A hand-blender maker that sells online needs a flat-sided, permanent-magnet brushed DC motor for rectified 230 V mains. People blend in bursts of up to a minute, sometimes jam the blade, and send a blender back if it smells, buzzes or arrives rattling. The blender's closed handle keeps food and water out. With its plastic coupling, it also forms the second layer of insulation. The coupling passes torque only.

The need is 500,000 motors a year at €3.00 each. The builder is a small-motor works with presses, moulding machines and automatic winders. Its drawing presses take sheet up to 1.2 mm, and it buys sintered parts finished.

| Need | Target or limit |
|---|---|
| Rated load | 0.033 N m at 12,000 rpm, 70 W drawn, 1 minute from cold |
| Stall torque | 0.183 N m |
| Unloaded speed | about 15,000 rpm |
| Room behind the mounting face | 42 mm wide, 35 mm across the flats, 80 mm long with terminals |
| Mass | at most 280 g |
| Mounting face | 13 mm pilot; two M3 threads 25 mm apart, in line with the flats |
| Shaft | plain, 3.175 mm, 22.5 mm beyond the face |
| Connection | two 2.8 × 0.5 mm push-on receptacles |
| Insulation, IEC 60335-1 | basic; creepage 2.5 mm, or 4 mm under brush dust; 1,500 V test |
| Jam or over-long run | motor cuts its own supply before its insulation is damaged |
| Radio interference | CISPR 14-1 |
| Rotor balance | G6.3 |
| Parcel drop | 100 g in any direction, nothing shifts |
| Life | 60 hours of running |

The designer's answer:

## What the brief asks of the motor

**1. Load cases.** Rated output is 0.033 N m × 1,257 rad/s = 41 W. A jam asks for 0.183 N m. In a drop, a rotor of about 80 g at 100 g pushes 78 N along the shaft. A one-minute run lets the rotor store its heat, so I fit no fan. The handle keeps water out, so the can stays open, with front vents and rear windows that let it cool between runs.

## Carrying flux round a flat-sided can

**2. Magnets in the round sides.** The can is 35.7 mm across and 29 mm over the flats, with a 1 mm wall. Around a 23 mm rotor, the round sides leave 5.35 mm and the flats only 2.0 mm. With a 0.5 mm air gap, a magnet under a flat would be 1.5 mm thick; in the round side it is 4.8 mm. That is enough for ferrite, so the price aim rules out neodymium. Two 130° arcs, 36 mm long, overhang a 30 mm rotor core. They give about 0.36 T over the 8.0 cm² of pole that faces it, or 0.29 mWb.

**3. A thin can with a steel sleeve.** Half of each pole's flux, 0.145 mWb, crosses each flat. Over the sleeve's 37.5 mm length, a can at the presses' 1.2 mm limit would need 3.2 T, which steel can't carry. A 1 mm can under a 1 mm wrapped sleeve needs 1.9 T. That is close to saturation, so a field calculation must confirm the 0.29 mWb before release. I haven't thickened the sleeve: a 2 mm sleeve would add over 32 g to an estimated 250 g, and leave nothing of the 280 g allowed. The sleeve's seam lies behind the middle of a magnet, where the return flux divides and little crosses it.

## Mains voltage in a 23 mm rotor

**4. Winding and commutator.** Twelve slots hold 24 coils of 80 turns, which makes 3,840 conductors. The torque constant is 3,840 × 0.00029 / 2π = 0.177 N m/A. Twelve bars would put 38 V between neighbours; 24 bars halve that to 19 V. The 215 m of 0.10 mm wire measures about 118 ohms between the brushes.

- Hot stall: 207 V mean / 169 ohms × 0.177, less 0.008 N m of friction, gives about 0.2 N m.
- Rated load: (0.033 + 0.008) / 0.177 = 0.23 A mean, about 0.35 A rms on the unsmoothed supply.
- Unloaded speed: about 15,600 rpm, since the supply peaks at 325 V.

**5. Heat.** At 0.35 A rms and about 125 ohms as it warms, the copper turns 15 W into heat. Over 60 s, that warms 15 g of copper and 50 g of iron by about 32 K; with the iron's own losses I count on 40 K. The wire carries 22 A/mm², which only short runs allow.

**6. Insulation.** Folded polyester liners and wedges line the slots. Nylon insulators cover the pack's ends. The liners stand 0.6 mm out of insulators 2 mm thick, which gives 2.6 mm of creepage to the pack. Brush dust settles behind the bars, and there the path is 1.0 mm along the commutator's hub plus 3.9 mm down its face: 4.9 mm.

## An armature on a 1/8-inch shaft

**7. One knurl, three fits.** The shaft is hardened 420 stainless steel. Its knurl is ground to 3.28 mm between 3.175 mm journals. The pack's 3.2 mm bore passes the journal and bites with three narrow lands, so that pressing it on doesn't bend the shaft. The nylon rings on the knurl have 3.25 mm bores for a lighter bite. The brittle commutator has a 3.3 mm bore and is bonded. Stall torque stresses the journal to 16 × 183 / (π × 3.175³) = 29 MPa.

**8. Bronze bushings.** Ball bearings would spend too much of €3.00. The coupling brings no side load, so two oil-filled sintered bushings, 3.5 mm long, suit the short runs. Flat nylon washers take thrust on 20 mm²: 78 N makes 3.9 MPa. A resin oil stopper throws bearing oil off before it reaches the bars.

## Brushes, board and protection in one cap

**9. Brushes on the pole axis.** A new brush reaches 13.5 mm from the shaft's axis. Under the flats the cap's wall stands at about 12.1 mm, so only the round sides have room. Graphite blocks of 3 × 4 × 7 mm slide in brass cages. A torsion spring presses each with an estimated 0.6 N, falling to 0.3 N after 2.5 mm of wear. A copper shunt carries the current, so the spring doesn't.

**10. Protection and wiring.** The supply enters at two tabs on a rear board. The board holds a slow 400 mA fuse and a choke, which aren't drawn. The cages' tails are soldered straight into it, so there are no loose leads. A bimetal cut-out beside the end turns ends over-long runs.

**11. Closing the can.** Screws would need bosses and time. Four lugs, slit from the can's rim, fold over the cap instead. In a drop, rotor and cap load each with (78 + 10) / 4 = 22 N on a lever of about 1.4 mm, or some 115 MPa.

## Making, at 500,000 a year

- Can: deep drawn in DC01, pierced, tapped and zinc plated.
- Sleeve, brush cages, terminals: progressive dies.
- Laminations: carbide die that interlocks 60 into a pack.
- Cap, end insulators, spacer, oil stopper, washers: injection moulded, with draft where walls are deep.
- Liners and wedges: die cut and folded film.
- Magnet and brush springs: bent wire.
- Shaft: cut, knurled, hardened and ground in one pass.
- Board: etched FR4, fitted with its components.
- Bought: magnets, bushings, commutator, brushes, wire, cut-out, balancing putty.

## Assembly and service

1. Press the front bushing into the can over a sizing pin. Push on the sleeve and strike its catch. Glue in the magnets and wedge them with the hairpins.
2. Press the pack and end insulators onto the shaft, fit the liners and bond the commutator.
3. Wind, fuse the leads to the hooks, slide in the wedges, set with resin and skim the commutator.
4. Press on the spacer and oil stopper. Balance with putty at both ends and add the washers.
5. Fit the cap with its bushing, brush gear, cut-out and board. Stake and solder the board.
6. Insert the armature. Pin the brushes back, seat the cap, draw the pins and fold the lugs.

The motor is replaced whole; nothing in it is serviced.

## Check against the brief

| Target | Verdict |
|---|---|
| Rated load, 70 W | to be tested; calculated at 12,000 rpm |
| Stall torque | to be tested; about 0.2 N m calculated hot |
| Unloaded speed | to be tested; 15,600 rpm calculated. With the bare shaft alone to stiffen it, the rotor's first bending speed is estimated at only 17,500 rpm; the pack should raise it. By how much must be worked out before release; if it stays this close, the shaft must be thicker between the bushings |
| Room | met: 37.7 of 42 mm wide, 31.0 of 35 over the flats, 70.6 of 80 long |
| Mass | met by estimate, 250 g of 280 |
| Face, shaft, tabs | met: 13 mm pilot, M3 at 25 mm, 3.175 mm shaft 22.5 mm out, 2.8 × 0.5 mm tabs. Screws may enter 4 mm at most |
| Insulation | not met at the pack's longest: armature creepage is drawn 2.6 mm at its shortest, but a pack 0.25 mm over length leaves 2.48 of the 2.5 mm needed, so the liners must be longer. Behind the bars it is 4.9 mm, against 4 under dust; whether dust also reaches the rear end turns, which would then need 4 mm, is still to be settled; cap, board and 1,500 V to be tested |
| Jam or over-long run | not met. A stall should open the fuse in about a second, and the motor is then finished. An overload near 0.84 A may bring the winding to 180 °C, its wire's limit and above that of the polyester liners, before the cut-out opens. Before release the board needs a current trip, reset by releasing the button, that opens in a stall, and in any overload too quick for the cut-out, before the fuse does and before the liners reach their limit; the trip isn't in the model yet, and has still to be costed, found room for, and tested against starting and rated load, and the cut-out against an over-long run |
| Radio interference | to be tested |
| Balance G6.3 | to be tested on each rotor; 0.16 g mm allowed at each end |
| Parcel drop | to be tested |
| Life | to be tested; the brushes may wear 2.5 / 60 = 0.04 mm an hour |
| No smell, buzz or rattle | to be tested, new and after the drop; the rotor has 0.3 mm of end play |
| €3.00 | not costed; ferrite, bronze bushings, the drawn can and folded lugs serve it |

design.py (build123d, millimetres) builds the pieces and their assembly, and ends with product, the parts list, where each made piece names the folder of its shop programs. Its other words: bodies: what moves as one, the first standing still; joins: how the copies of a body hold; joints: a tree, each at 0 in the pose drawn; flexible: thin and springy; springs: their two ends; cables: drawn only; order: each copy with the way it comes from, and how far; show: about six seconds of the product at work; set: formed after fitting; part_of: the larger machine; in_place: wound, tied or threaded where it sits; yearly: how many are made in a year; spec: the ratings, loads, sizes and flows of such a product; drives: what moves each axis. Part 1 of 2:

FILE: design.py
"""Flat-sided permanent-magnet brushed DC motor, 36 mm frame, for rectified 230 V."""
import math

from build123d import *


# In the motor's own frame z runs along the shaft toward the rear, x along the pole axis and y up.
# Stations (names that end in _Z, but for STOPPER_FLANGE_Z and CAGE_SLOT_Z) are measured back from the can's front face.

LEAD_IN = 0.3  # chamfer on what is pushed into something else

CAN_D, CAN_FLATS, CAN_L, CAN_T = 35.7, 29, 57, 1
CAN_CORNER, CAN_NOSE = 2.5, 2.2
BOSS_D, BOSS_H, BOSS_EDGE, BOSS_HOLE = 13, 3.5, 1.3, 8  # pilot of the standard 540 motor face
BOSS_ROOT, BOSS_MOUTH = 0.3, 0.5  # the root is coined below the face, which fills out the mouth of the bushing's seat
MOUNT_PITCH, MOUNT_D = 25, 3  # standard 540 motor face: two M3, 25 apart
COLLAR_D, COLLAR_H = MOUNT_D + CAN_T, 1.1  # extruded from pierced holes; each thread is four pitches long
VENT_R, VENT_W, VENT_FROM, VENT_TO, VENT_CORNER = 11.2, 3.8, 17, 65, 1.5
WINDOW_Z = 48.5
SIDE_WINDOW = (11.5, 7, 1.5)  # across, along, corner radius
FLAT_WINDOW = (10.5, 6.5, 1)
KEY_W, KEY_L = 2, 2
STAKE_ANGLE, STAKE_W, STAKE_Z, STAKE_R = 40, 2.4, 53.7, 15.6
LUG_W, LUG_BEND = 1.6, 0.5
LUG_SLIT, LUG_SLIT_L = CAN_T, 2.6  # the slits beside each lug are as wide as the sheet is thick
LAND_ANGLE, LAND_W, LAND_DEPTH = 45, 2.4, 0.2  # coined lands that lead to the stakes
STOP_W, STOP_DEPTH = 4.4, 0.7  # half dimples that stop the magnets
PIP_W, PIP_L, PIP_H = 1.8, 2.8, 0.6  # stands in the sleeve's notch and stops it
CATCH_W, CATCH_L = 3, 1.8  # struck out of the lower flat behind the sleeve, as high as the pip

# Flux sleeve
SLEEVE_Z, SLEEVE_L, SLEEVE_T, SLEEVE_BEND = 5, 37.5, 1, 1.5
SLEEVE_GRIP = 0.02  # it lies so much under the can's diameter
NOTCH_W, NOTCH_L = 2, 2.5
SEAM, SLEEVE_FREE = 2.5, 3.5  # the seam, behind the far magnet's middle, and the degrees that close it by 2 when free

# Magnets and their springs
MAGNET_Z, MAGNET_L, MAGNET_W, MAGNET_BORE, MAGNET_ARC, MAGNET_GLUE = 5.5, 36, 26.4, 24, 130, 0.03
HAIRPIN_WIRE, HAIRPIN_LEG, HAIRPIN_FREE = 1.2, 20, 12

# Shaft and bearings
SHAFT_D, SHAFT_OUT, SHAFT_L = 3.175, 22.5, 88  # standard 1/8 inch shaft
KNURL_D, PRESS_BORE = 3.28, 3.2  # over the knurl's ground crests; the bores pass the journals and bite on the knurl
GRIPS, GRIP_W, RELIEF_D, GRIP_ROOT = 3, 0.8, 3.6, 0.1  # the pack's bore bites with narrow lands only, so that pressing it on doesn't bend the shaft
RESIN_BORE, BONDED_BORE = 3.25, 3.3  # nylon takes less bite; the brittle commutator takes none, and is bonded
BUSH_BORE, BUSH_L, BUSH_CHAMFER, BUSH_LAND = 3.2, 3.5, 0.25, 0.15
FRONT_BUSH_D, REAR_BUSH_D = 11.04, 8.75
FLUTES, FLUTE_D, FLUTE_PLAY = 3, 1.6, 0.2  # ribs of the cap lie in the rear bushing's flutes and keep it from turning
WASHER_D, WASHER_BORE, WASHER_T = 6.8, 3.3, 0.8
STOPPER_D, STOPPER_L, STOPPER_FLANGE_Z, STOPPER_FLANGE_T = 8.4, 2.1, 1, 0.8
STOPPER_BORE = SHAFT_D - 0.03  # oil-tight on the plain journal
SPACER_D, RING_CHAMFER = 6.4, 0.2
END_PLAY, SET_GAP = 0.3, 0.6  # pack and commutator are each set to a gauge; the gap between them takes up the pack's length

# Armature
STACK_Z, ROTOR_D, LAMINATIONS, LAMINATION_T = 9.5, 23, 60, 0.5  # the die stacks to height, within half a lamination
LOCKS, LOCK_R, LOCK_D, LOCK_H = 3, 3.6, 1, 0.25  # half-sheared interlocks; between them, as many holes for the insulators' pegs
PEG_D, PEG_L, POCKET_D, POCKET_H = 0.9, 1.2, 1.2, 0.35
SLOTS, TOOTH_W, SLOT_ROOT, SLOT_TOP, SLOT_MOUTH, SLOT_CORNER = 12, 1.5, 0.65, 10.4, 1.4, 0.25
FILM_T, FILM_BEND, LINER_PLAY, LINER_OVER, WEDGE_LEG = 0.2, 0.2, 0.03, 0.6, 1.4
INSULATOR_D, INSULATOR_T, INSULATOR_HUB_D, INSULATOR_HUB_L = 22.8, 2, 6.2, 4
COIL_SPAN, COIL_W, COIL_RISE, COIL_LAYER, COIL_BED, LEAD_D, RESIN = 5, 1.8, 2.2, 0.3, 1, 0.5, 0.02
PUTTY_R, PUTTY_D, PUTTY_RISE, PUTTY_ARC, PUTTY_ANGLE = 8.5, 2.4, 1.6, 50, 45  # dose and angle differ from rotor to rotor
STACK_L = LAMINATIONS * LAMINATION_T
LINER_L = STACK_L + 2 * (INSULATOR_T + LINER_OVER)
SLOT_PITCH = 360 / SLOTS

# Commutator
BARS, COMMUTATOR_D, BAR_DEPTH, BAR_SLIT = 24, 13, 1, 0.35
BAR_Z, BAR_L, RISER_L, HOOK_L, HOOK_GAP, HOOK_W, HOOK_ROOT = 48, 9.8, 1, 2.6, 0.8, 0.8, 0.25
HUB_FLANGE_D, HUB_FLANGE_T, HUB_NECK_D, HUB_END = 12.8, 1.4, 6, 1

# End cap
CAP_L, CROWN_H, CROWN_WALL = 7.3, 3, 1.6
CAP_WALL, DRAFT, CAP_PLAY = 1.4, 0.6, 0.3
SPIGOT_L, SPIGOT_PLAY, FLOOR_T, CAP_FILLET, CAP_STEP_R = 6.3, 0.02, 2, 0.4, 2.4
CROWN_GAPS = ((5, 18), (29, 54))  # degrees from the pole axis, in each quarter
CROWN_FLAT_GAP = 6
WELL_D, WELL_H, WELL_WALL, WELL_FLOOR, OIL_ROOM_D = 14, 2.6, 1.6, 1.3, 9.2
REAR_BOSS_D, REAR_SEAT_D, REAR_LIP_T, REAR_LIP_HOLE = 12.4, 8.67, 1.2, 5
STUD_Y, STUD_D, STUD_HEAD_D, STUD_HEAD_H, STUD_RIB_T = 10.3, 1.8, 3.2, 0.9, 2  # heat-staked over the board

# Thermal cut-out and its pocket in the cap
CUTOUT_L, CUTOUT_W, CUTOUT_T, CUTOUT_CORNER = 13.5, 5.4, 2.4, 0.6
CUTOUT_R, CUTOUT_ANGLE, CUTOUT_PLAY, HOLDER_H = 11.6, 232, 0.1, 4
CUTOUT_LEAD_D, CUTOUT_LEAD_L, CUTOUT_PITCH, CUTOUT_HOLE = 0.6, 6.6, 4.2, 0.9

# Brush gear
BRUSH_L, BRUSH_W, BRUSH_H, BRUSH_CHAMFER, BRUSH_LEAD, BRUSH_PLAY = 7, 3, 4, 0.3, 0.5, 0.2
CAGE_T, CAGE_BEND, CAGE_FROM, CAGE_TO = 0.3, 0.3, 7.2, 14.1
CAGE_SLOT_W, CAGE_SLOT_FROM, TAIL_X, TAIL_W, TAIL_L, TAIL_TIP, TAIL_BORE = 0.9, 9.6, 9.3, 1.4, 6.8, 0.4, 1.35  # the tails' edges bite into their bores
GUIDE_FROM, GUIDE_TO, GUIDE_H, GUIDE_PLAY = 10.8, 14, 1.2, 0.02  # ribs on both sides of each cage
SHUNT_D, SHUNT_X, SHUNT_BACK, SHUNT_OUT, SHUNT_BEND = 0.5, 12.8, 9.4, 4.4, 1
POST_AT, POST_D, POST_H = (11, -6), 3, 4
SPRING_WIRE, SPRING_R, SPRING_TURNS, SPRING_PITCH, SPRING_FREE = 0.4, 2, 4, 0.45, 55  # the free coil is wound so many degrees less than it sits
SPRING_LEG, SPRING_KNEE_Y, SPRING_KNEE_R, SPRING_TIP = 4.5, -2.3, 1, 1.4
RIB_T, RIB_Y, RIB_H = 1, -9.2, 2
PARK_D, PARK_X, PARK_LIFT, PARK_DEPTH = 1, 12, 1, 1.2  # pins through board and floor enter a groove in each brush and hold it back while the cap goes on

# Suppression board and terminals
BOARD_T, BOARD_PLAY, EAR_INSET, EAR_PLAY, EAR_ROOT = 1.6, 0.25, 0.7, 0.3, 0.5
RELIEF_R, RELIEF_W = 15.1, 11  # the board's corners are cut back from the staking channels
BOARD_HOLE, TAIL_HOLE, PIN_HOLE, STUD_HOLE = 13, 1.8, 1.4, 2
TAB_W, TAB_T, TAB_L, TAB_HOLE, TAB_HOLE_BACK, TAB_TIP = 2.8, 0.5, 7.1, 1.2, 1.7, 0.6  # IEC 61210 tab 2.8 x 0.5
TAB_FOOT_W, TAB_FOOT_H, PIN_W, PIN_L, PIN_PITCH = 4.6, 0.6, 1, 2.2, 2.8
TAB_X, TAB_Y = 3.6, -9.3

# Stations and places that follow from the sizes
STAKE_ANGLES, LAND_ANGLES = ((a, 180 - a, 180 + a, -a) for a in (STAKE_ANGLE, LAND_ANGLE))
LUG_Z, LUG_FLAT = STAKE_Z - LUG_BEND, CAN_D / 2 - CAN_T - LUG_BEND - STAKE_R
LUG_L = math.pi / 2 * (LUG_BEND + CAN_T / 2) + LUG_FLAT  # before it is folded
LUG_Y = (CAN_D - CAN_T) / 2 * math.sin(math.radians(STAKE_ANGLE))
AXIS_H = CAN_FLATS / 2 + SLEEVE_T
FRONT_BUSH_Z = CAN_T - BOSS_H
SPACER_Z = FRONT_BUSH_Z + BUSH_L + END_PLAY / 2 + WASHER_T
SPACER_L = STACK_Z - INSULATOR_T - INSULATOR_HUB_L - SPACER_Z
LINER_Z = STACK_Z - INSULATOR_T - LINER_OVER
HUB_Z = STACK_Z + STACK_L + INSULATOR_T + INSULATOR_HUB_L + SET_GAP
STOPPER_Z = BAR_Z + BAR_L + HUB_END
KNURL_FROM, KNURL_TO = SHAFT_OUT + SPACER_Z, SHAFT_OUT + STOPPER_Z  # from the shaft's front end; the knurl ends inside the commutator
REAR_BUSH_Z = STOPPER_Z + STOPPER_L + WASHER_T + END_PLAY / 2
LEDGE = CAP_L - CROWN_H
BOARD_Z = CAN_L + LEDGE
BRUSH_BACK = COMMUTATOR_D / 2 + BRUSH_L
CAGE_W, CAGE_H = BRUSH_W + BRUSH_PLAY, BRUSH_H + BRUSH_PLAY
TAIL_Y = (CAGE_W + CAGE_T) / 2
TAILS = [(sx * TAIL_X, sy * TAIL_Y) for sx in (1, -1) for sy in (1, -1)]
PINS = [(sx * TAB_X, TAB_Y + sy * PIN_PITCH / 2) for sx in (1, -1) for sy in (1, -1)]
PARKS = [(s * PARK_X, 0) for s in (1, -1)]
STUDS = [(0, s * STUD_Y) for s in (1, -1)]
CUTOUT_AT = Rot(0, 0, CUTOUT_ANGLE) * Pos(CUTOUT_R, 0)
CUTOUT_LEADS = [tuple((CUTOUT_AT * Pos(0, s * CUTOUT_PITCH / 2)).position)[:2] for s in (1, -1)]
LOCK_ANGLE = 180 / LOCKS
HAIRPIN_Y = CAN_FLATS / 2 - CAN_T - HAIRPIN_WIRE / 2  # the magnets' radial edges wedge the legs against the can's flat
HAIRPIN_R = HAIRPIN_Y / math.tan(math.radians(MAGNET_ARC / 2)) - HAIRPIN_WIRE / 2 / math.sin(math.radians(MAGNET_ARC / 2))
HAIRPIN_Z = MAGNET_Z + (MAGNET_L - HAIRPIN_LEG) / 2
HALF_SLOT = math.radians(SLOT_PITCH / 2)
SLOT_ROOT_X = (TOOTH_W / 2 + SLOT_ROOT) / math.sin(HALF_SLOT)
WEDGE_INSET = LINER_PLAY + FILM_T + RESIN
COIL_INSET = WEDGE_INSET + FILM_T + RESIN

# The brush spring's working leg leaves its coil on a tangent and turns at a knee onto the brush's back.
SPRING_KNEE = Vector(BRUSH_BACK + SPRING_WIRE / 2, SPRING_KNEE_Y) - Vector(POST_AT)
SPRING_HEADING = math.degrees(math.atan2(SPRING_KNEE.Y, SPRING_KNEE.X) - math.asin(SPRING_R / SPRING_KNEE.length))
SPRING_KNEE_ANGLE = 90 - SPRING_HEADING
SPRING_WRAP = 360 * SPRING_TURNS + SPRING_KNEE_ANGLE
SPRING_ARM = math.sqrt(SPRING_KNEE.length**2 - SPRING_R**2) - SPRING_KNEE_R * math.tan(math.radians(SPRING_KNEE_ANGLE / 2))
SPRING_RISE = SPRING_PITCH * SPRING_WRAP / 360
CAGE_SLOT_Z = -round(SPRING_WIRE / 2 + SPRING_RISE, 1)

UP = (Align.CENTER, Align.CENTER, Align.MIN)
DOWN = (Align.CENTER, Align.CENTER, Align.MAX)
OUTWARD = (Align.MIN, Align.CENTER, Align.MIN)


def polar(r, angle, z=0):
    return Vector(r * math.cos(math.radians(angle)), r * math.sin(math.radians(angle)), z)


def outline(inset=0.0, corner=None):
    """The motor's section, a circle with two flats, so far inside the can's outer face."""
    with BuildSketch() as section:
        with Locations(Rot(0, 0, 90)):
            Circle(CAN_D / 2 - inset)
        Rectangle(2 * CAN_D, CAN_FLATS - 2 * inset, mode=Mode.INTERSECT)
        fillet(section.vertices(), corner or max(CAN_CORNER - inset, 1))
    return section.sketch


def turned(points):
    """A solid of revolution about z from (radius, z) corners."""
    with BuildPart() as solid:
        with BuildSketch(Plane.XZ):
            Polygon(*points, align=None)
        revolve(axis=Axis.Z)
    return solid.part


# ---------------------------------------------------------------- stator


def can_form(inset, length=CAN_L):
    """The drawn cup as a full solid: its outside at inset 0, its inside at inset CAN_T."""
    r, top = BOSS_D / 2 - inset, inset - BOSS_H
    with BuildPart() as form:
        with BuildSketch(Plane.XY.offset(inset)):
            add(outline(inset))
        extrude(amount=length - inset)
        fillet(form.faces().sort_by(Axis.Z)[0].edges(), CAN_NOSE - inset)
        if not inset:  # the sunk root lets a plate with a plain pilot hole lie on the face
            Torus(r + BOSS_ROOT, BOSS_ROOT, mode=Mode.SUBTRACT)
        with Locations((0, 0, top)):
            Cylinder(r, BOSS_H, align=UP)
        if inset:
            fillet(form.edges().filter_by(GeomType.CIRCLE).filter_by(lambda e: abs(e.radius - r) < 1e-6).sort_by(Axis.Z)[-1], BOSS_MOUTH)
        fillet(form.faces().sort_by(Axis.Z)[0].edges(), BOSS_EDGE - inset)
    return form.part


def vent():
    """One of the four curved vents in the front face."""
    with BuildSketch() as slot:
        Circle(VENT_R + VENT_W / 2)
        Circle(VENT_R - VENT_W / 2, mode=Mode.SUBTRACT)
        Polygon((0, 0), polar(CAN_D, VENT_FROM), polar(CAN_D, VENT_TO), align=None, mode=Mode.INTERSECT)
        fillet(slot.vertices(), VENT_CORNER)
    return slot.sketch


def can_as_drawn():
    """The can as it leaves the press, before its stops are struck and its rim is staked."""
    with BuildPart() as can:
        add(can_form(0))
        add(can_form(CAN_T, CAN_L + 1), mode=Mode.SUBTRACT)
        with GridLocations(MOUNT_PITCH, 0, 2, 1):
            Cylinder(COLLAR_D / 2, CAN_T + COLLAR_H, align=UP)
        with BuildSketch():
            add(vent())
            mirror(about=Plane.XZ)
            mirror(about=Plane.YZ)
            Circle(BOSS_HOLE / 2)
            with GridLocations(MOUNT_PITCH, 0, 2, 1):
                Circle(MOUNT_D / 2)
        extrude(amount=BOSS_H, both=True, mode=Mode.SUBTRACT)
        for plane, window in ((Plane.YZ, SIDE_WINDOW), (Plane.XZ, FLAT_WINDOW)):
            with BuildSketch(plane), Locations((0, WINDOW_Z)):
                RectangleRounded(*window)
            extrude(amount=CAN_D, both=True, mode=Mode.SUBTRACT)
        with Locations((0, CAN_FLATS / 2, CAN_L)):  # the cap's key clocks the brushes to the magnets
            Box(KEY_W, 4 * CAN_T, KEY_L, align=DOWN, mode=Mode.SUBTRACT)
        with Locations((0, 0, LUG_Z + LUG_L)), GridLocations(0, 2 * LUG_Y, 1, 2):  # notches, cut along the pole axis, trim the lugs to length
            Box(CAN_D, STAKE_W, CAN_L, align=UP, mode=Mode.SUBTRACT)
        for angle in STAKE_ANGLES:  # slits free their sides
            with BuildSketch(Plane.YZ.rotated((0, 0, angle)).offset(STAKE_R)), Locations((0, LUG_Z + LUG_SLIT_L / 2)):
                with GridLocations(LUG_W + LUG_SLIT, 0, 2, 1):
                    SlotOverall(LUG_SLIT_L, LUG_SLIT, rotation=90)
            extrude(amount=4 * CAN_T, mode=Mode.SUBTRACT)
    return can.part


def magnet_stop(r):
    """Half a dimple, struck inward from radius r, with its sheared face toward the magnet."""
    ball = (STOP_W**2 / 4 + STOP_DEPTH**2) / (2 * STOP_DEPTH)
    with BuildPart() as dimple:
        with Locations((r - STOP_DEPTH + ball, 0, MAGNET_Z)):
            Sphere(ball)
        with Locations((r - 2 * STOP_DEPTH, 0, MAGNET_Z)):
            Box(2 * STOP_DEPTH + 0.2, 2 * STOP_W, STOP_W, align=(Align.MIN, Align.CENTER, Align.MAX), mode=Mode.INTERSECT)
    return dimple.part


def sleeve_catch(y):
    """A ramp, struck outward from the plane at y, with its sheared face toward the sleeve."""
    z = SLEEVE_Z + SLEEVE_L
    with BuildPart() as ramp:
        with BuildSketch(Plane.YZ):
            Polygon((y, z), (y, z + CATCH_L), (y - PIP_H, z), align=None)
        extrude(amount=CATCH_W / 2, both=True)
    return ramp.part


def folded_lug():
    """A lug of the rim, folded inward over the floor of the cap's channel."""
    with BuildPart() as lug:
        with BuildSketch(Plane.XZ), Locations((STAKE_R + LUG_FLAT, LUG_Z)):
            Circle(LUG_BEND + CAN_T)
            Circle(LUG_BEND, mode=Mode.SUBTRACT)
            Rectangle(2 * CAN_T, 2 * CAN_T, align=(Align.MIN, Align.MIN), mode=Mode.INTERSECT)
            with Locations((0, LUG_BEND)):
                Rectangle(LUG_FLAT, CAN_T, align=(Align.MAX, Align.MIN))
        extrude(amount=LUG_W / 2, both=True)
    return lug.part


def make_can():
    with BuildPart() as can:
        add(can_as_drawn())
        with PolarLocations(0, 2):
            add(magnet_stop(CAN_D / 2 - CAN_T))
            add(magnet_stop(CAN_D / 2), mode=Mode.SUBTRACT)
        with BuildSketch(Plane.XZ.offset(-CAN_FLATS / 2)), Locations((0, SLEEVE_Z + NOTCH_L - PIP_L / 2)):
            SlotOverall(PIP_L, PIP_W, rotation=90)
        extrude(amount=-PIP_H, taper=15)
        add(sleeve_catch(-CAN_FLATS / 2))
        add(sleeve_catch(CAN_T - CAN_FLATS / 2), mode=Mode.SUBTRACT)
        with Locations(*[Rot(0, 0, a) for a in LAND_ANGLES]), Locations((CAN_D / 2 - LAND_DEPTH, 0, SLEEVE_Z + SLEEVE_L)):
            Box(CAN_T, LAND_W, LUG_Z - CAN_T / 2 - SLEEVE_Z - SLEEVE_L, align=OUTWARD, mode=Mode.SUBTRACT)
        with Locations(*[Rot(0, 0, a) for a in STAKE_ANGLES]):
            with Locations((STAKE_R, 0, LUG_Z)):
                Box(CAN_D / 2, LUG_W + LUG_SLIT, LUG_L, align=OUTWARD, mode=Mode.SUBTRACT)
            add(folded_lug())
    return can.part


def make_flux_sleeve():
    with BuildPart() as sleeve:
        with BuildSketch():
            add(outline(SLEEVE_GRIP / 2 - SLEEVE_T, SLEEVE_BEND + SLEEVE_T))
            add(outline(SLEEVE_GRIP / 2, SLEEVE_BEND), mode=Mode.SUBTRACT)
            with Locations((CAN_D / 2, 0)):
                Rectangle(4 * SLEEVE_T, SEAM, mode=Mode.SUBTRACT)
        extrude(amount=SLEEVE_L)
        with BuildSketch(Plane.XZ):
            SlotOverall(2 * NOTCH_L, NOTCH_W, rotation=90)
        extrude(amount=-CAN_D, mode=Mode.SUBTRACT)
    return sleeve.part


def make_magnet():
    with BuildPart() as magnet:
        with BuildSketch() as section:
            Circle(CAN_D / 2 - CAN_T - MAGNET_GLUE)
            Rectangle(CAN_D, MAGNET_W, mode=Mode.INTERSECT)
            fillet(section.vertices(), CAN_CORNER - CAN_T)
            Circle(MAGNET_BORE / 2, mode=Mode.SUBTRACT)
            Polygon((0, 0), polar(2 * CAN_D, -MAGNET_ARC / 2), polar(2 * CAN_D, MAGNET_ARC / 2), align=None, mode=Mode.INTERSECT)
        extrude(amount=MAGNET_L)
        chamfer(magnet.edges().filter_by(Plane.XY), LEAD_IN)
    return magnet.part


def make_magnet_spring():
    with BuildPart() as spring:
        with BuildLine(Plane.XZ) as path:
            Line((HAIRPIN_R, HAIRPIN_LEG), (HAIRPIN_R, 0))
            CenterArc((0, 0), HAIRPIN_R, 0, -180)
            Line((-HAIRPIN_R, 0), (-HAIRPIN_R, HAIRPIN_LEG))
        with BuildSketch(Plane.XY.offset(HAIRPIN_LEG)), Locations((HAIRPIN_R, 0)):
            Circle(HAIRPIN_WIRE / 2)
        sweep(path=path.wire())
    return spring.part


def bushing_profile(r, bore):
    """Each chamfer ends in a small land, so that the powder punches have no feather edge."""
    c, land = BUSH_CHAMFER, BUSH_LAND
    end = [(bore, c), (bore + land, c), (bore + land + c, 0), (r - land - c, 0), (r - land, c), (r, c)]
    return end + [(x, BUSH_L - z) for x, z in reversed(end)]


def make_front_bushing():
    return turned(bushing_profile(FRONT_BUSH_D / 2, BUSH_BORE / 2))


def flutes(d, length):
    """Round bars along the rear bushing's outside, half sunk into it."""
    with BuildPart() as rods:
        with PolarLocations(REAR_BUSH_D / 2, FLUTES, 90):
            Cylinder(d / 2, length, align=UP)
    return rods.part


def make_rear_bushing():
    with BuildPart() as bushing:
        add(turned(bushing_profile(REAR_BUSH_D / 2, BUSH_BORE / 2)))
        add(flutes(FLUTE_D, BUSH_L), mode=Mode.SUBTRACT)
    return bushing.part


# ---------------------------------------------------------------- armature


def make_shaft():
    """Two journals, and between them the straight knurl that carries the armature; its crests are ground true with them."""
    r, crest = SHAFT_D / 2, KNURL_D / 2
    return turned([(0, 0), (r - LEAD_IN, 0), (r, LEAD_IN), (r, KNURL_FROM), (crest, KNURL_FROM + LEAD_IN), (crest, KNURL_TO - LEAD_IN), (r, KNURL_TO),
                   (r, SHAFT_L - LEAD_IN), (r - LEAD_IN, SHAFT_L), (0, SHAFT_L)])


def slot_room(inset, top):
    """One slot along +x between parallel teeth, so far inside the iron, from its round root up to x = top."""
    r = SLOT_ROOT - inset
    x, y = SLOT_ROOT_X - r * math.sin(HALF_SLOT), r * math.cos(HALF_SLOT)
    wide = y + (top - x) * math.tan(HALF_SLOT)
    with BuildSketch() as room:
        with BuildLine():
            Polyline((x, -y), (top, -wide), (top, wide), (x, y))
            ThreePointArc((x, y), (SLOT_ROOT_X - r, 0), (x, -y))
        make_face()
    return room.sketch


def star(d, bore):
    """The armature's section: twelve teeth with their tips."""
    with BuildSketch() as slot:
        add(slot_room(0, SLOT_TOP))
        with Locations((SLOT_TOP, 0)):
            Rectangle(d - SLOT_TOP, SLOT_MOUTH, align=(Align.MIN, Align.CENTER))
        fillet(slot.vertices().filter_by(lambda v: abs(v.X - SLOT_TOP) < 1e-6), SLOT_CORNER)
    with BuildSketch() as section:
        Circle(d / 2)
        Circle(bore / 2, mode=Mode.SUBTRACT)
        with PolarLocations(0, SLOTS):
            add(slot.sketch, mode=Mode.SUBTRACT)
    return section.sketch


def pack_bore():
    """Three lands, each in line with a peg's hole, and the reliefs between them."""
    with BuildSketch() as bore:
        Circle(RELIEF_D / 2)
        with PolarLocations(0, GRIPS, SLOT_PITCH / 2):
            Rectangle(RELIEF_D, GRIP_W, align=(Align.MIN, Align.CENTER), mode=Mode.SUBTRACT)
        Circle(PRESS_BORE / 2)
        fillet(bore.vertices().filter_by(lambda v: abs(math.hypot(v.X, v.Y) - RELIEF_D / 2) < 1e-6), GRIP_ROOT)
    return bore.sketch


def make_lamination():
    with BuildPart() as lamination:
        extrude(star(ROTOR_D, PRESS_BORE), LAMINATION_T)
        extrude(pack_bore(), LAMINATION_T, mode=Mode.SUBTRACT)
        with PolarLocations(LOCK_R, LOCKS, SLOT_PITCH / 2):
            Cylinder(LOCK_D / 2, LAMINATION_T, align=UP, mode=Mode.SUBTRACT)
        with PolarLocations(LOCK_R, LOCKS, SLOT_PITCH / 2 + LOCK_ANGLE):  # each peg sits in the next lamination's pit
            Cylinder(LOCK_D / 2, LAMINATION_T + LOCK_H, align=UP)
            Cylinder(LOCK_D / 2, LOCK_H, align=UP, mode=Mode.SUBTRACT)
    return lamination.part


def make_end_insulator():
    """Its pegs clock it to the pack, and its hub keeps the end turns 2.6 of creepage from the shaft."""
    with BuildPart() as insulator:
        extrude(star(INSULATOR_D, RESIN_BORE).rotate(Axis.Z, SLOT_PITCH / 2), INSULATOR_T)
        with BuildSketch(Plane.XY.offset(INSULATOR_T)):
            Circle(INSULATOR_HUB_D / 2)
        extrude(amount=INSULATOR_HUB_L, taper=DRAFT)
        Hole(RESIN_BORE / 2)
        chamfer(insulator.edges().filter_by(GeomType.CIRCLE).filter_by(lambda e: abs(e.radius - RESIN_BORE / 2) < 1e-6).sort_by(Axis.Z)[0], LEAD_IN)
        with PolarLocations(LOCK_R, LOCKS):
            Cylinder(PEG_D / 2, PEG_L, align=DOWN)
        chamfer(insulator.edges().group_by(Axis.Z)[0], RING_CHAMFER)
        with PolarLocations(LOCK_R, LOCKS, LOCK_ANGLE):  # room for the last lamination's interlocks
            Cylinder(POCKET_D / 2, POCKET_H, align=UP, mode=Mode.SUBTRACT)
    return insulator.part


def folded_film(inset):
    """A closed loop of film, so far inside the slot's iron."""
    with BuildSketch() as film:
        add(slot_room(inset, SLOT_TOP - inset))
        fillet(film.vertices().group_by(Axis.X)[-1], FILM_BEND + FILM_T)
        with BuildSketch(mode=Mode.SUBTRACT) as room:
            add(slot_room(inset + FILM_T, SLOT_TOP - inset - FILM_T))
            fillet(room.vertices().group_by(Axis.X)[-1], FILM_BEND)
    return film.sketch


def flank(inset):
    """For a film so far inside the iron: the x where its outer flanks would meet, and the distance from there to its upper creases."""
    apex, sin = (TOOTH_W / 2 + inset) / math.sin(HALF_SLOT), math.sin(HALF_SLOT)
    return apex, (SLOT_TOP - inset - apex - (FILM_BEND + FILM_T) * (1 + sin)) / math.cos(HALF_SLOT)


def below_wedge(gap=0.0):
    """All that lies nearer to the slot's root than the ends of the wedge's legs."""
    apex, crease = flank(WEDGE_INSET)
    with BuildSketch() as root, Locations((apex, 0)):
        Circle(crease - WEDGE_LEG - gap)
    return root.sketch


def make_slot_liner():
    """Its lips lap over the wedge. It stands out of both insulators, so the end turns keep 2.6 of creepage from the pack."""
    with BuildPart() as liner:
        with BuildSketch():
            add(folded_film(LINER_PLAY))
            with Locations((SLOT_TOP, 0)):
                Rectangle(4 * FILM_T, SLOT_MOUTH, mode=Mode.SUBTRACT)
        extrude(amount=LINER_L)
    return liner.part


def make_slot_wedge():
    """A channel of film. Its legs lie inside the liner, which gives 2.7 of creepage from the coils to the tooth tips."""
    with BuildPart() as wedge:
        with BuildSketch():
            add(folded_film(WEDGE_INSET))
            add(below_wedge(), mode=Mode.SUBTRACT)
        extrude(amount=LINER_L)
    return wedge.part


def coil_heads():
    """The end turns on one end of the stack: six pairs of arched bundles, each pair lying on the one wound before."""
    hub, rim = INSULATOR_HUB_D / 2 + 0.05, SLOT_TOP - COIL_INSET - 0.1
    with BuildPart() as heads:
        Cylinder(rim, COIL_BED, align=UP)
        Hole(hub)
        for layer in range(SLOTS // 2):
            near, rise = hub + 0.1 + 2 * layer * COIL_LAYER, COIL_RISE + layer * COIL_LAYER
            far = near + COIL_W
            arch = (rim**2 - far**2 + rise**2) / (2 * rise) - 0.5
            with BuildPart(mode=Mode.PRIVATE) as bundle:
                with BuildSketch(Plane.YZ.offset(near)), Locations((0, rise - arch)):
                    Circle(arch)
                extrude(amount=COIL_W)
                split(bisect_by=Plane.XY.offset(COIL_BED / 4), keep=Keep.TOP)
            with PolarLocations(0, 2, (layer + COIL_SPAN / 2) * SLOT_PITCH):
                add(bundle.part)
    return heads.part


def make_winding():
    """Lap winding: 24 coils of 80 turns of 0.10 enamelled wire, two coils to a bundle, with a lead to each hook."""
    r, side = COMMUTATOR_D / 2 + HOOK_GAP / 2, HOOK_W / 2 + LEAD_D / 2 + 0.05
    reach = BAR_Z + RISER_L + LEAD_D / 2 - LINER_Z
    with BuildPart() as lead:
        with BuildLine() as path:
            FilletPolyline((r, side, LINER_L + 0.2), (r, side, reach), (r, -HOOK_W / 2, reach), radius=0.6 * LEAD_D)
        with BuildSketch(Plane.XY.offset(LINER_L + 0.2)), Locations((r, side)):
            Circle(LEAD_D / 2)
        sweep(path=path.wire())
    with BuildSketch() as bundle:
        add(slot_room(COIL_INSET, SLOT_TOP - COIL_INSET))
        fillet(bundle.vertices().group_by(Axis.X)[-1], FILM_BEND)
        add(slot_room(WEDGE_INSET, SLOT_TOP) & below_wedge(RESIN))
    with BuildPart() as heads:
        add(coil_heads())
        with BuildSketch(), PolarLocations(0, SLOTS):  # the end turns leave a way in for each wedge
            add(slot_room(WEDGE_INSET - RESIN, SLOT_TOP) - slot_room(COIL_INSET, SLOT_TOP) - below_wedge(RESIN))
        extrude(amount=2 * COIL_RISE, mode=Mode.SUBTRACT)
    with BuildPart() as winding:
        with BuildSketch(), PolarLocations(0, SLOTS):
            add(bundle.sketch)
        extrude(amount=LINER_L)
        with Locations(Rot(180, 0, 0), Pos(0, 0, LINER_L)):
            add(heads.part)
        with PolarLocations(0, BARS):
            add(lead.part)
    return winding.part


def make_balancing_putty():
    """A bead that is pressed onto the shoulder of the end turns."""
    heads = coil_heads()
    with BuildPart() as putty:
        with BuildSketch(Plane.XZ.rotated((0, 0, PUTTY_ANGLE))), Locations((PUTTY_R, PUTTY_RISE)):
            Circle(PUTTY_D / 2)
        revolve(axis=Axis.Z, revolution_arc=PUTTY_ARC)
        fillet(putty.faces().filter_by(GeomType.PLANE).edges(), PUTTY_D / 3)
        add(heads, mode=Mode.SUBTRACT)
    return putty.part


def make_commutator_bar():
    """One segment of the commutator's slit copper ring, with its hook, at the size that it is skimmed to.
    A coil joins it to each neighbour, so a slit bears a twelfth of the supply, about 19 V."""
    face, half = COMMUTATOR_D / 2, 180 / BARS
    back, hook, tip = face - BAR_DEPTH, face + HOOK_GAP, face + HOOK_GAP + HOOK_W
    with BuildPart() as bar:
        add(turned([(back, 0), (face, 0), (face, BAR_L - LEAD_IN), (face - LEAD_IN, BAR_L), (back, BAR_L)]))
        with BuildSketch(), Locations((BAR_SLIT / 2 / math.sin(math.radians(half)), 0)):
            Polygon((0, 0), polar(COMMUTATOR_D, -half), polar(COMMUTATOR_D, half), align=None)
        extrude(amount=BAR_L, mode=Mode.INTERSECT)
        with BuildSketch(Plane.XZ) as profile:
            Polygon((face - BAR_DEPTH / 2, 0), (tip, 0), (tip, HOOK_L), (hook, HOOK_L), (hook, RISER_L), (face - BAR_DEPTH / 2, RISER_L), align=None)
            fillet(profile.vertices().filter_by(lambda v: v.X > face and v.Y < HOOK_L - 1e-6), HOOK_ROOT)
        extrude(amount=HOOK_W / 2, both=True)
    return bar.part


def make_commutator_hub():
    """z = 0 is the face of the flange, on which the bars stand."""
    bore, neck, flange, r = BONDED_BORE / 2, HUB_NECK_D / 2, HUB_FLANGE_D / 2, COMMUTATOR_D / 2 - BAR_DEPTH
    front, back = HUB_Z - BAR_Z, BAR_L + HUB_END
    return turned([(bore + LEAD_IN, front), (neck, front), (neck, -HUB_FLANGE_T), (flange, -HUB_FLANGE_T), (flange, 0), (r, 0), (r, back),
                   (bore, back), (bore, front + LEAD_IN)])


def make_spacer():
    """Of resin, since it lies close to the end turns."""
    bore, r, c = RESIN_BORE / 2, SPACER_D / 2, RING_CHAMFER
    return turned([(bore, c), (bore + c, 0), (r, 0), (r, SPACER_L - c), (r - c, SPACER_L), (bore + c, SPACER_L), (bore, SPACER_L - c)])


def make_thrust_washer():
    """Its flat top runs on 20 mm2 of the bushing's oiled face; the rim is broken so that it doesn't gouge."""
    with BuildPart() as washer:
        Cylinder(WASHER_D / 2, WASHER_T, align=UP)
        chamfer(washer.faces().sort_by(Axis.Z)[-1].edges(), RING_CHAMFER)
        Hole(WASHER_BORE / 2)
    return washer.part


def make_oil_stopper():
    """Of resin, which leaves 4.9 of creepage from the bars to the shaft. It seats on the commutator, and its flange throws oil off into the cap."""
    bore, hub, c = STOPPER_BORE / 2, SPACER_D / 2, RING_CHAMFER
    with BuildPart() as stopper:
        add(turned([(bore, c), (bore + c, 0), (hub, 0), (hub, STOPPER_L), (bore, STOPPER_L)]))
        with BuildSketch(Plane.XY.offset(STOPPER_FLANGE_Z)):
            Circle(STOPPER_D / 2)
            Circle(hub, mode=Mode.SUBTRACT)
        extrude(amount=STOPPER_FLANGE_T)
    return stopper.part


# ---------------------------------------------------------------- end cap; z = 0 is the can's rim and the floor's inner face


def cap_hollow(depth):
    """The room on either side of the floor. The wall steps in behind each staking channel."""
    with BuildPart() as hollow:
        with BuildSketch():
            add(outline(CAN_T + CAP_WALL))
            with Locations(*[Rot(0, 0, a) * Pos(STAKE_R - CAP_WALL + CAP_STEP_R, 0) for a in STAKE_ANGLES]):
                Circle(CAP_STEP_R, mode=Mode.SUBTRACT)
        extrude(amount=depth, taper=-DRAFT)
        fillet(hollow.faces().sort_by(Axis.Z)[0].edges(), CAP_FILLET)
    return hollow.part


def stake_channels():
    """Four channels through which the staking punches reach the can's rim."""
    with BuildPart() as channels:
        with BuildSketch(Plane.XY.offset(STAKE_Z - CAN_L)), Locations(*[Rot(0, 0, a) * Pos(STAKE_R - SPIGOT_PLAY, 0) for a in STAKE_ANGLES]):
            Rectangle(4 * CAN_T, STAKE_W + CAP_PLAY, align=(Align.MIN, Align.CENTER))
        extrude(amount=CAN_L - STAKE_Z + CAP_L + 1, taper=-DRAFT)
        for angle in STAKE_ANGLES:  # the floor's edge is rounded for the lug's bend
            with BuildSketch(Plane.XZ.rotated((0, 0, angle))), Locations((STAKE_R + LUG_FLAT, LUG_Z - CAN_L)):
                Rectangle(2 * CAN_T, LUG_BEND, align=(Align.MIN, Align.MIN))
                Circle(LUG_BEND, mode=Mode.SUBTRACT)
            extrude(amount=(STAKE_W + CAP_PLAY) / 2, both=True)
    return channels.part


def rear_bore():
    """The well for the commutator's end, the room for the oil stopper and the bushing's seat with its ribs."""
    seat, lip = REAR_BUSH_Z - CAN_L, REAR_BUSH_Z - CAN_L + BUSH_L
    with BuildPart() as bore:
        add(turned([(0, 0), (WELL_D / 2, 0), (WELL_D / 2 - 0.1, WELL_H), (OIL_ROOM_D / 2 + 0.1, WELL_H), (OIL_ROOM_D / 2, seat - 0.4), (REAR_SEAT_D / 2, seat),
                    (REAR_SEAT_D / 2, lip), (REAR_LIP_HOLE / 2, lip), (REAR_LIP_HOLE / 2, lip + REAR_LIP_T), (0, lip + REAR_LIP_T)]))
        with Locations((0, 0, seat + 1)):
            add(flutes(FLUTE_D - FLUTE_PLAY, BUSH_L), mode=Mode.SUBTRACT)
    return bore.part


def floor_holes():
    """The holes through the cap's floor, for the cages' tails, the parking pins and the cut-out's leads."""
    with BuildPart() as holes:
        for places, bore in ((TAILS, TAIL_BORE), (PARKS, PARK_D), (CUTOUT_LEADS, PARK_D)):
            with Locations(*places):
                Cylinder(bore / 2, FLOOR_T, align=UP)
    return holes.part


def cap_as_moulded(stud_l):
    """The cap with its studs still straight, stud_l above the board's seat."""
    well, top = WELL_D / 2 + WELL_WALL, REAR_BUSH_Z - CAN_L + BUSH_L + REAR_LIP_T
    with BuildPart() as cap:
        extrude(outline(), CAP_L, taper=DRAFT)
        extrude(outline(CAN_T + SPIGOT_PLAY), -SPIGOT_L, taper=DRAFT)
        chamfer(cap.faces().sort_by(Axis.Z)[0].edges(), LEAD_IN)
        with Locations((0, CAN_FLATS / 2 - SPIGOT_PLAY, 0)):  # key
            Box(KEY_W - CAP_PLAY, 1.5 * CAN_T, KEY_L - CAP_PLAY, align=(Align.CENTER, Align.MAX, Align.MAX))
        add(cap_hollow(SPIGOT_L + 1), rotation=(180, 0, 0), mode=Mode.SUBTRACT)
        with Locations((0, 0, FLOOR_T)):
            add(cap_hollow(CAP_L), mode=Mode.SUBTRACT)
        with BuildSketch(Plane.XY.offset(LEDGE)):  # the crown's teeth stand round the board
            for start, end in CROWN_GAPS:
                Polygon((0, 0), polar(CAN_D, start), polar(CAN_D, end), align=None)
            mirror(about=Plane.XZ)
            mirror(about=Plane.YZ)
            Rectangle(CROWN_FLAT_GAP, CAN_D)
            add(outline(CROWN_WALL))
        extrude(amount=CROWN_H, mode=Mode.SUBTRACT)
        add(stake_channels(), mode=Mode.SUBTRACT)
        add(turned([(0, FLOOR_T), (well, FLOOR_T), (well - 0.6, WELL_H + WELL_FLOOR), (REAR_BOSS_D / 2, WELL_H + WELL_FLOOR),
                    (REAR_BOSS_D / 2 - 0.1, top - 0.6), (REAR_BOSS_D / 2 - 0.7, top), (0, top)]))
        add(rear_bore(), mode=Mode.SUBTRACT)
        with BuildSketch(), PolarLocations(0, 2), Locations(POST_AT):  # posts for the brush springs
            Circle(POST_D / 2)
        extrude(amount=-POST_H, taper=DRAFT)
        with BuildSketch(), PolarLocations(0, 2), Locations((POST_AT[0] - SPRING_R - SPRING_WIRE / 2, RIB_Y)):  # stops for their fixed legs
            Rectangle(RIB_T, CAN_FLATS / 2 - CAN_T - CAP_WALL / 2 + RIB_Y, align=(Align.MAX, Align.MAX))
        extrude(amount=-RIB_H)
        with BuildSketch(), PolarLocations(0, 2), Locations(((GUIDE_FROM + GUIDE_TO) / 2, 0)):  # ribs that keep the cages square
            with GridLocations(0, CAGE_W + 2 * (CAGE_T + GUIDE_PLAY) + RIB_T, 1, 2):
                Rectangle(GUIDE_TO - GUIDE_FROM, RIB_T)
        extrude(amount=-GUIDE_H)
        extrude(holder_section(), -HOLDER_H, taper=DRAFT)
        with BuildSketch(Plane.XY.offset(FLOOR_T)), PolarLocations(WELL_D / 2 + WELL_WALL / 2, 2, 90):  # ribs that carry the board at its studs
            Rectangle(CAN_FLATS / 2 - CROWN_WALL - WELL_D / 2 - WELL_WALL / 2, STUD_RIB_T, align=(Align.MIN, Align.CENTER))
        extrude(amount=LEDGE - FLOOR_T)
        with BuildSketch(Plane.XY.offset(LEDGE)), Locations(*STUDS):
            Circle(STUD_D / 2)
        extrude(amount=stud_l, taper=DRAFT)
        add(floor_holes(), mode=Mode.SUBTRACT)
    return cap.part


def holder_section():
    """Three walls round the thermal cut-out; the outer ends run into the spigot."""
    inner, wide = CUTOUT_T / 2 + CUTOUT_PLAY / 2, CUTOUT_W + CUTOUT_PLAY
    with BuildSketch() as walls:
        with Locations(CUTOUT_AT * Pos(-inner - RIB_T, 0)):
            Rectangle(CUTOUT_T + 3 * RIB_T, wide + 2 * RIB_T, align=(Align.MIN, Align.CENTER))
        with Locations(CUTOUT_AT * Pos(-inner, 0)):
            Rectangle(CAN_D, wide, align=(Align.MIN, Align.CENTER), mode=Mode.SUBTRACT)
        add(outline(CAN_T + CAP_WALL / 2), mode=Mode.INTERSECT)
    return walls.sketch


def stud_head():
    with BuildPart() as head:
        Cylinder(STUD_HEAD_D / 2, STUD_HEAD_H, align=UP)
        fillet(head.faces().sort_by(Axis.Z)[-1].edges(), 2 * STUD_HEAD_H / 3)
    return head.part


def make_end_cap():
    with BuildPart() as cap:
        add(cap_as_moulded(BOARD_T))
        with Locations((0, 0, LEDGE + BOARD_T)), Locations(*STUDS):
            add(stud_head())
    return cap.part


def make_thermal_cutout():
    """It stands on the cap's floor and reaches forward to the end turns; its leads pass the floor to the board."""
    with BuildPart() as cutout:
        with BuildSketch():
            RectangleRounded(CUTOUT_T, CUTOUT_W, CUTOUT_CORNER)
        extrude(amount=-CUTOUT_L)
        chamfer(cutout.faces().sort_by(Axis.Z)[0].edges(), LEAD_IN)
        with GridLocations(0, CUTOUT_PITCH, 1, 2):
            Cylinder(CUTOUT_LEAD_D / 2, CUTOUT_LEAD_L, align=UP)
    return cutout.part


def make_brush_cage():
    """A channel that the cap's floor closes. Its tails are pressed through the floor and reach the board; the spring and the shunt pass through its slots."""
    wide, deep = CAGE_W + 2 * CAGE_T, CAGE_H + CAGE_T
    with BuildPart() as cage:
        with BuildSketch(Plane.YZ.offset(CAGE_FROM)):
            with Locations((0, -deep)):
                RectangleRounded(wide, 4 * TAIL_L, CAGE_BEND + CAGE_T, align=(Align.CENTER, Align.MIN))
            with Locations((0, -CAGE_H)):
                RectangleRounded(CAGE_W, 4 * TAIL_L, CAGE_BEND, align=(Align.CENTER, Align.MIN), mode=Mode.SUBTRACT)
        extrude(amount=CAGE_TO - CAGE_FROM)
        with BuildSketch(Plane.XZ):
            left, right = TAIL_X - TAIL_W / 2, TAIL_X + TAIL_W / 2
            Polygon((CAGE_FROM, -deep), (CAGE_TO, -deep), (CAGE_TO, 0), (right, 0), (right, TAIL_L - 2 * TAIL_TIP), (right - TAIL_TIP, TAIL_L),
                    (left + TAIL_TIP, TAIL_L), (left, TAIL_L - 2 * TAIL_TIP), (left, 0), (CAGE_FROM, 0), align=None)
            with Locations((CAGE_TO, CAGE_SLOT_Z)):
                SlotOverall(2 * (CAGE_TO - CAGE_SLOT_FROM), CAGE_SLOT_W, mode=Mode.SUBTRACT)
        extrude(amount=wide, both=True, mode=Mode.INTERSECT)
    return cage.part


def make_brush():
    with BuildPart() as brush:
        with BuildSketch(Plane.YZ) as section:
            Rectangle(BRUSH_W, BRUSH_H, align=(Align.CENTER, Align.MAX))
            chamfer(section.vertices(), BRUSH_CHAMFER)
        extrude(amount=BRUSH_BACK)
        Cylinder(COMMUTATOR_D / 2, 4 * BRUSH_H, mode=Mode.SUBTRACT)  # bedded to the commutator
        with Locations((0, 0, -BRUSH_H)):  # lead-in for the commutator's end
            Cone(COMMUTATOR_D / 2 + BRUSH_LEAD, COMMUTATOR_D / 2, BRUSH_LEAD, align=UP, mode=Mode.SUBTRACT)
        with Locations((PARK_X - PARK_LIFT, 0, 0)):  # groove for the parking pin
            Box(PARK_D, BRUSH_W, PARK_DEPTH, align=DOWN, mode=Mode.SUBTRACT)
    return brush.part


def make_brush_shunt():
    """The brush's copper braid. Its loop follows the brush, and its end is spot-welded to the cage's side."""
    side, z = CAGE_W / 2 + CAGE_T + SHUNT_D / 2, CAGE_SLOT_Z
    with BuildPart() as shunt:
        with BuildLine() as path:
            FilletPolyline((SHUNT_X, BRUSH_W / 2, z), (SHUNT_X, SHUNT_OUT, z), (SHUNT_BACK, SHUNT_OUT, z), (SHUNT_BACK, side, z), (CAGE_FROM, side, z), radius=SHUNT_BEND)
        with BuildSketch(Plane.XZ.offset(-BRUSH_W / 2)), Locations((SHUNT_X, z)):
            Circle(SHUNT_D / 2)
        sweep(path=path.wire())
    return shunt.part


def make_brush_spring():
    """A torsion spring about the post's axis; the brush winds it tighter. Its tip stays within 0.35 of the brush's middle,
    and presses with 0.6 N (52 kPa) on a new brush and 0.3 N (25 kPa) on one that is worn by 2.5."""
    floor = -SPRING_WIRE / 2
    with BuildPart() as spring:
        with BuildLine() as path:
            leg = Line((-SPRING_R, -SPRING_LEG, floor), (-SPRING_R, 0, floor))
            steps = round(SPRING_WRAP / 30)
            turns = [polar(SPRING_R, 180 - SPRING_WRAP * k / steps, floor - SPRING_RISE * k / steps) for k in range(steps + 1)]
            coil = Spline(*turns, tangents=(leg % 1, polar(1, SPRING_HEADING)), tangent_scalars=(1, 1))
            arm = Line(coil @ 1, coil @ 1 + polar(SPRING_ARM, SPRING_HEADING))
            end = Vector(SPRING_KNEE.X, SPRING_KNEE.Y + SPRING_KNEE_R * math.tan(math.radians(SPRING_KNEE_ANGLE / 2)), floor - SPRING_RISE)
            TangentArc(arm @ 1, end, tangent=arm % 1)
            Line(end, end + Vector(0, SPRING_TIP, 0))
        with BuildSketch(Plane(leg @ 0, z_dir=leg % 0)):
            Circle(SPRING_WIRE / 2)
        sweep(path=path.wire())
    return spring.part


def board_outline():
    """It lies inside the crown; six ears reach into the narrow gaps between the teeth."""
    start, end = CROWN_GAPS[0]
    with BuildSketch() as shape:
        with Locations(*[Rot(0, 0, turn + side * (start + end) / 2) for turn in (0, 180) for side in (1, -1)]):
            Rectangle(CAN_D, (CAN_D / 2 - CROWN_WALL) * math.radians(end - start) - 2 * EAR_PLAY, align=(Align.MIN, Align.CENTER))
        Rectangle(CROWN_FLAT_GAP - 2 * EAR_PLAY, CAN_D)
        add(outline(EAR_INSET), mode=Mode.INTERSECT)
        body = outline(CROWN_WALL + BOARD_PLAY)
        add(body)
        roots = shape.vertices().filter_by(lambda v: body.wire().distance_to(v) < 1e-5 and min(v.distance_to(c) for c in body.vertices()) > 1e-3)
        fillet(roots, EAR_ROOT)
        with Locations(*[Rot(0, 0, a) * Pos(RELIEF_R, 0) for a in STAKE_ANGLES]):
            Rectangle(CAN_D, RELIEF_W, align=(Align.MIN, Align.CENTER), mode=Mode.SUBTRACT)
    return shape.sketch


def make_suppression_board():
    with BuildPart() as board:
        with BuildSketch():
            add(board_outline())
            Circle(BOARD_HOLE / 2, mode=Mode.SUBTRACT)
            for places, bore in ((TAILS, TAIL_HOLE), (PINS, PIN_HOLE), (PARKS, PARK_D), (STUDS, STUD_HOLE), (CUTOUT_LEADS, CUTOUT_HOLE)):
                with Locations(*places):
                    Circle(bore / 2, mode=Mode.SUBTRACT)
        extrude(amount=BOARD_T)
    return board.part


def terminal_profile():
    """The tab points along +y; its foot stands on the board at y = 0."""
    top, foot, tab = TAB_FOOT_H + TAB_L, TAB_FOOT_W / 2, TAB_W / 2
    with BuildSketch() as profile:
        Polygon((0, 0), (foot, 0), (foot, TAB_FOOT_H), (tab, TAB_FOOT_H), (tab, top - TAB_TIP), (tab - TAB_TIP, top), (0, top), align=None)
        with Locations((PIN_PITCH / 2, 0)):
            Rectangle(PIN_W, PIN_L, align=(Align.CENTER, Align.MAX))
        mirror(about=Plane.YZ)
        fillet(profile.vertices().filter_by(lambda v: v.Y < -1), PIN_W / 3)
        with Locations((0, top - TAB_HOLE_BACK)):
            Circle(TAB_HOLE / 2, mode=Mode.SUBTRACT)
    return profile.sketch


def make_terminal():
    with BuildPart() as terminal:
        extrude(terminal_profile(), TAB_T)
    return terminal.part


MOTOR = Location(Plane(origin=(0, 0, AXIS_H), x_dir=(0, 1, 0), z_dir=(1, 0, 0)))  # it lies on the sleeve's lower flat
FLIP = Rot(180, 0, 0)


def at(z, turn=0):
    """The place at station z, turned about the shaft."""
    return MOTOR * Pos(0, 0, z) * Rot(0, 0, turn)


def point(x, y, z, turn=0):
    return list((at(z, turn) * Pos(x, y, 0)).position)


def copies(name, count):
    return [f"{name}-{k + 1}" for k in range(count)]

if __name__ == "__main__":
    magnet, magnet_spring, lamination, insulator = make_magnet(), make_magnet_spring(), make_lamination(), make_end_insulator()
    liner, wedge, bar, washer = make_slot_liner(), make_slot_wedge(), make_commutator_bar(), make_thrust_washer()
    cage, brush, brush_spring, terminal = make_brush_cage(), make_brush(), make_brush_spring(), make_terminal()
    putty, shunt = make_balancing_putty(), make_brush_shunt()
    assembly = Compound(children=[
        at(0) * make_can(),  # Can-1
        at(SLEEVE_Z) * make_flux_sleeve(),  # Flux sleeve-1
        *[at(MAGNET_Z, turn) * magnet for turn in (0, 180)],  # Magnet
        *[at(HAIRPIN_Z, turn) * Pos(0, HAIRPIN_Y, 0) * magnet_spring for turn in (0, 180)],  # Magnet spring
        at(FRONT_BUSH_Z) * make_front_bushing(),  # Front bushing-1
        at(-SHAFT_OUT) * make_shaft(),  # Shaft-1
        *[at(STACK_Z + k * LAMINATION_T) * lamination for k in range(LAMINATIONS)],  # Lamination
        at(STACK_Z, SLOT_PITCH / 2) * FLIP * insulator,  # End insulator-1
        at(STACK_Z + STACK_L, SLOT_PITCH / 2) * insulator,  # End insulator-2
        *[at(LINER_Z, k * SLOT_PITCH) * liner for k in range(SLOTS)],  # Slot liner
        *[at(LINER_Z, k * SLOT_PITCH) * wedge for k in range(SLOTS)],  # Slot wedge
        at(LINER_Z) * make_winding(),  # Winding-1
        at(LINER_Z) * FLIP * putty,  # Balancing putty-1
        at(LINER_Z + LINER_L) * putty,  # Balancing putty-2
        at(BAR_Z) * make_commutator_hub(),  # Commutator hub-1
        *[at(BAR_Z, k * 360 / BARS) * bar for k in range(BARS)],  # Commutator bar
        at(SPACER_Z) * make_spacer(),  # Spacer-1
        at(STOPPER_Z) * make_oil_stopper(),  # Oil stopper-1
        at(SPACER_Z) * FLIP * washer,  # Thrust washer-1
        at(STOPPER_Z + STOPPER_L) * washer,  # Thrust washer-2
        at(CAN_L) * make_end_cap(),  # End cap-1
        at(REAR_BUSH_Z) * make_rear_bushing(),  # Rear bushing-1
        *[at(CAN_L, turn) * cage for turn in (0, 180)],  # Brush cage
        *[at(CAN_L, turn) * brush for turn in (0, 180)],  # Brush
        *[at(CAN_L, turn) * shunt for turn in (0, 180)],  # Brush shunt
        *[at(CAN_L, turn) * Pos(*POST_AT) * brush_spring for turn in (0, 180)],  # Brush spring
        at(CAN_L) * CUTOUT_AT * make_thermal_cutout(),  # Thermal cut-out-1
        at(BOARD_Z) * make_suppression_board(),  # Suppression board-1
        *[at(BOARD_Z + BOARD_T) * Pos(side * TAB_X - TAB_T / 2, TAB_Y, 0) * Location(Plane.YZ) * terminal for side in (1, -1)],  # Terminal
    ])

FRONT, REAR = [-1, 0, 0], [1, 0, 0]
laminations, liners, wedges, bars = copies("Lamination", LAMINATIONS), copies("Slot liner", SLOTS), copies("Slot wedge", SLOTS), copies("Commutator bar", BARS)
on_shaft = [*laminations, "End insulator-1", "End insulator-2", "Spacer-1", "Oil stopper-1"]
commutator, putties = ["Commutator hub-1", *bars], copies("Balancing putty", 2)
COMMUTATOR = "hook commutator, 24 bars, 13.2 x 3.3 x 12.7, 250 V"
BRUSH = "resin-bonded graphite brush 3 x 4 x 7 with copper shunt, 250 V 2 A"

product = {
    "name": "Flat-sided brushed DC motor, 36 mm frame, 230 V",
    "yearly": 500000,
    "part_of": "hand blender",
    "pieces": {
        "Can": {"folder": "can", "material": "steel DC01", "finish": "zinc steel", "set": True},
        "Flux sleeve": {"folder": "flux_sleeve", "material": "galvanised steel DX51D", "finish": "zinc steel"},
        "Magnet": {"bought": "sintered ferrite arc magnet Y30H-2, 33.6 x 24 x 36, 26.4 wide, 130 degrees", "material": "ferrite", "finish": "#303032 plastic", "grams": 25},
        "Magnet spring": {"folder": "magnet_spring", "material": "spring steel", "finish": "blackened steel", "flexible": True},
        "Front bushing": {"bought": "sintered bronze bushing 3.2 x 11 x 3.5, die-sized and oil-filled", "material": "sintered bronze", "finish": "bronze", "grams": 2},
        "Rear bushing": {"bought": "sintered bronze bushing 3.2 x 8.75 x 3.5, fluted, die-sized and oil-filled", "material": "sintered bronze", "finish": "bronze", "grams": 1.1},
        "Shaft": {"folder": "shaft", "material": "stainless steel 420", "finish": "stainless steel"},
        "Lamination": {"folder": "lamination", "material": "electrical steel M400-50A", "finish": "steel"},
        "End insulator": {"folder": "end_insulator", "material": "PA6-GF30 V0", "finish": "#2c3a33 plastic"},
        "Slot liner": {"folder": "slot_liner", "material": "PET", "finish": "#e8e4d4 plastic"},
        "Slot wedge": {"folder": "slot_wedge", "material": "PET", "finish": "#e8e4d4 plastic"},
        "Winding": {"bought": "enamelled copper winding wire 0.10, grade 2, class 180, 215 m", "material": "copper", "finish": "copper", "grams": 15},
        "Balancing putty": {"bought": "epoxy balancing putty", "material": "epoxy", "finish": "#3a6ea8 plastic", "grams": 0.04},
        "Commutator hub": {"bought": COMMUTATOR, "material": "bakelite", "finish": "#3a2a22 plastic", "grams": 1.6},
        "Commutator bar": {"bought": COMMUTATOR, "material": "copper", "finish": "copper", "grams": 0.12},
        "Spacer": {"folder": "spacer", "material": "PA6-GF30 V0", "finish": "#2c3a33 plastic"},
        "Oil stopper": {"folder": "oil_stopper", "material": "PA6-GF30 V0", "finish": "#2c3a33 plastic"},
        "Thrust washer": {"folder": "thrust_washer", "material": "PA6", "finish": "#8a3324 plastic"},
        "End cap": {"folder": "end_cap", "material": "PA6-GF30 V0", "finish": "#3c3d3c plastic", "set": True},
        "Brush cage": {"folder": "brush_cage", "material": "brass C260", "finish": "brass"},
        "Brush": {"bought": BRUSH, "material": "graphite", "finish": "#222224 plastic", "grams": 0.15},
        "Brush shunt": {"bought": BRUSH, "material": "copper", "finish": "copper", "grams": 0.02},
        "Brush spring": {"folder": "brush_spring", "material": "stainless spring steel 301", "finish": "stainless steel", "flexible": True},
        "Thermal cut-out": {"bought": "bimetal thermal cut-out 250 V 2 A, opens at 80 C, insulated case 13.5 x 5.4 x 2.4", "material": "PBT-GF30 V0", "finish": "#202020 plastic", "grams": 0.4},
        "Suppression board": {"folder": "suppression_board", "material": "FR4", "finish": "#b8bc48 plastic"},
        "Terminal": {"folder": "terminal", "material": "brass C260", "finish": "brass"},
    },
    "bodies": {
        "stator": ["Can-1"],
        "rotor": ["Shaft-1", *on_shaft, *liners, *wedges, *commutator, "Winding-1", *putties, "Thrust washer-1", "Thrust washer-2"],
    },
    "joins": [
        ["Flux sleeve-1", "Can-1", "press"],  # a split ring that springs on; the pip stops it in front and the catch behind
        ["Front bushing-1", "Can-1", "press"],
        *[[magnet, "Can-1", "glue"] for magnet in copies("Magnet", 2)],
        *[[piece, "Shaft-1", "press"] for piece in on_shaft],  # on the knurl; the oil stopper behind it, on the journal
        ["Commutator hub-1", "Shaft-1", "glue"],  # heat-curing epoxy, keyed in the knurl
        *[[bar, "Winding-1", "weld"] for bar in bars],  # hot-staked, which squeezes each hook shut on its lead; drawn open
        *[[strip, "Winding-1", "glue"] for strip in liners + wedges],  # trickle resin
        *[[bead, "Winding-1", "glue"] for bead in putties],
        ["Rear bushing-1", "End cap-1", "press"],
        *[[cage, "End cap-1", "press"] for cage in copies("Brush cage", 2)],
        *[[shunt, cage, "weld"] for shunt, cage in zip(copies("Brush shunt", 2), copies("Brush cage", 2))],
        *[[piece, "Suppression board-1", "solder"] for piece in [*copies("Brush cage", 2), *copies("Terminal", 2), "Thermal cut-out-1"]],
        ["End cap-1", "Suppression board-1", "stake"],
        ["Can-1", "End cap-1", "stake"],
    ],
    "joints": [{"name": "rotor", "type": "hinge", "on": "stator", "moves": "rotor", "at": point(0, 0, 0), "axis": REAR}],
    # 3,840 conductors x 0.29 mWb / 2 pi = 0.177 N m/A; 118 ohm cold. On the unsmoothed bridge, with 0.008 N m of friction: 15,600 rpm unloaded,
    # 0.033 N m at 12,000 rpm and 70 W, 0.2 N m at a hot stall. Short-time duty S2, 1 minute, in which the winding rises by about 40 K.
    "drives": [{"joint": "rotor", "by": ["Magnet-1", "Winding-1"], "rated": 0.033, "peak": 0.183, "speed": 15000 * 6, "brake": False}],
    # Supply: one rail, 230 V mains through the appliance's button and bridge rectifier, unsmoothed; rms 0.35 A rated, 1.34 A at a hot stall, 1.9 A at a cold start.
    # Terminal-1 (+), fuse F1, Brush cage-1, Brush shunt-1, Brush-1, bars, winding, bars, Brush-2, Brush shunt-2, Brush cage-2, choke L1, Thermal cut-out-1, Terminal-2 (-).
    # F1 (T400 mA, 250 V) opens within about a second of a stall, before the winding passes 130 C; the cut-out ends a lesser overload or too long a run.
    # The appliance's button stops the motor. There is no brake, encoder or sensor, and no loose lead.
    # Can and shaft have basic insulation, class B, and no earth: the appliance's housing and plastic coupling are the second layer.
    "cables": [],
    "springs": [
        *[{"copy": spring, "from": ["stator", point(HAIRPIN_R, HAIRPIN_Y, HAIRPIN_Z + HAIRPIN_LEG, turn)], "to": ["stator", point(-HAIRPIN_R, HAIRPIN_Y, HAIRPIN_Z + HAIRPIN_LEG, turn)]}
          for spring, turn in zip(copies("Magnet spring", 2), (0, 180))],
        *[{"copy": spring, "from": ["stator", point(POST_AT[0] - SPRING_R, POST_AT[1] - SPRING_LEG, CAN_L - SPRING_WIRE / 2, turn)],
           "to": ["stator", point(BRUSH_BACK + SPRING_WIRE / 2, 0, CAN_L + CAGE_SLOT_Z, turn)]} for spring, turn in zip(copies("Brush spring", 2), (0, 180))],
    ],
    "order": [
        {"put": ["Can-1"]},
        {"put": ["Front bushing-1"], "from": REAR, "travel": 65},  # pressed in over a pin that keeps its bore to size
        {"put": ["Flux sleeve-1"], "from": REAR, "travel": 55},  # the catch is then struck behind it
        {"put": copies("Magnet", 2), "from": REAR, "travel": 55},
        {"put": copies("Magnet spring", 2), "from": REAR, "travel": 55},
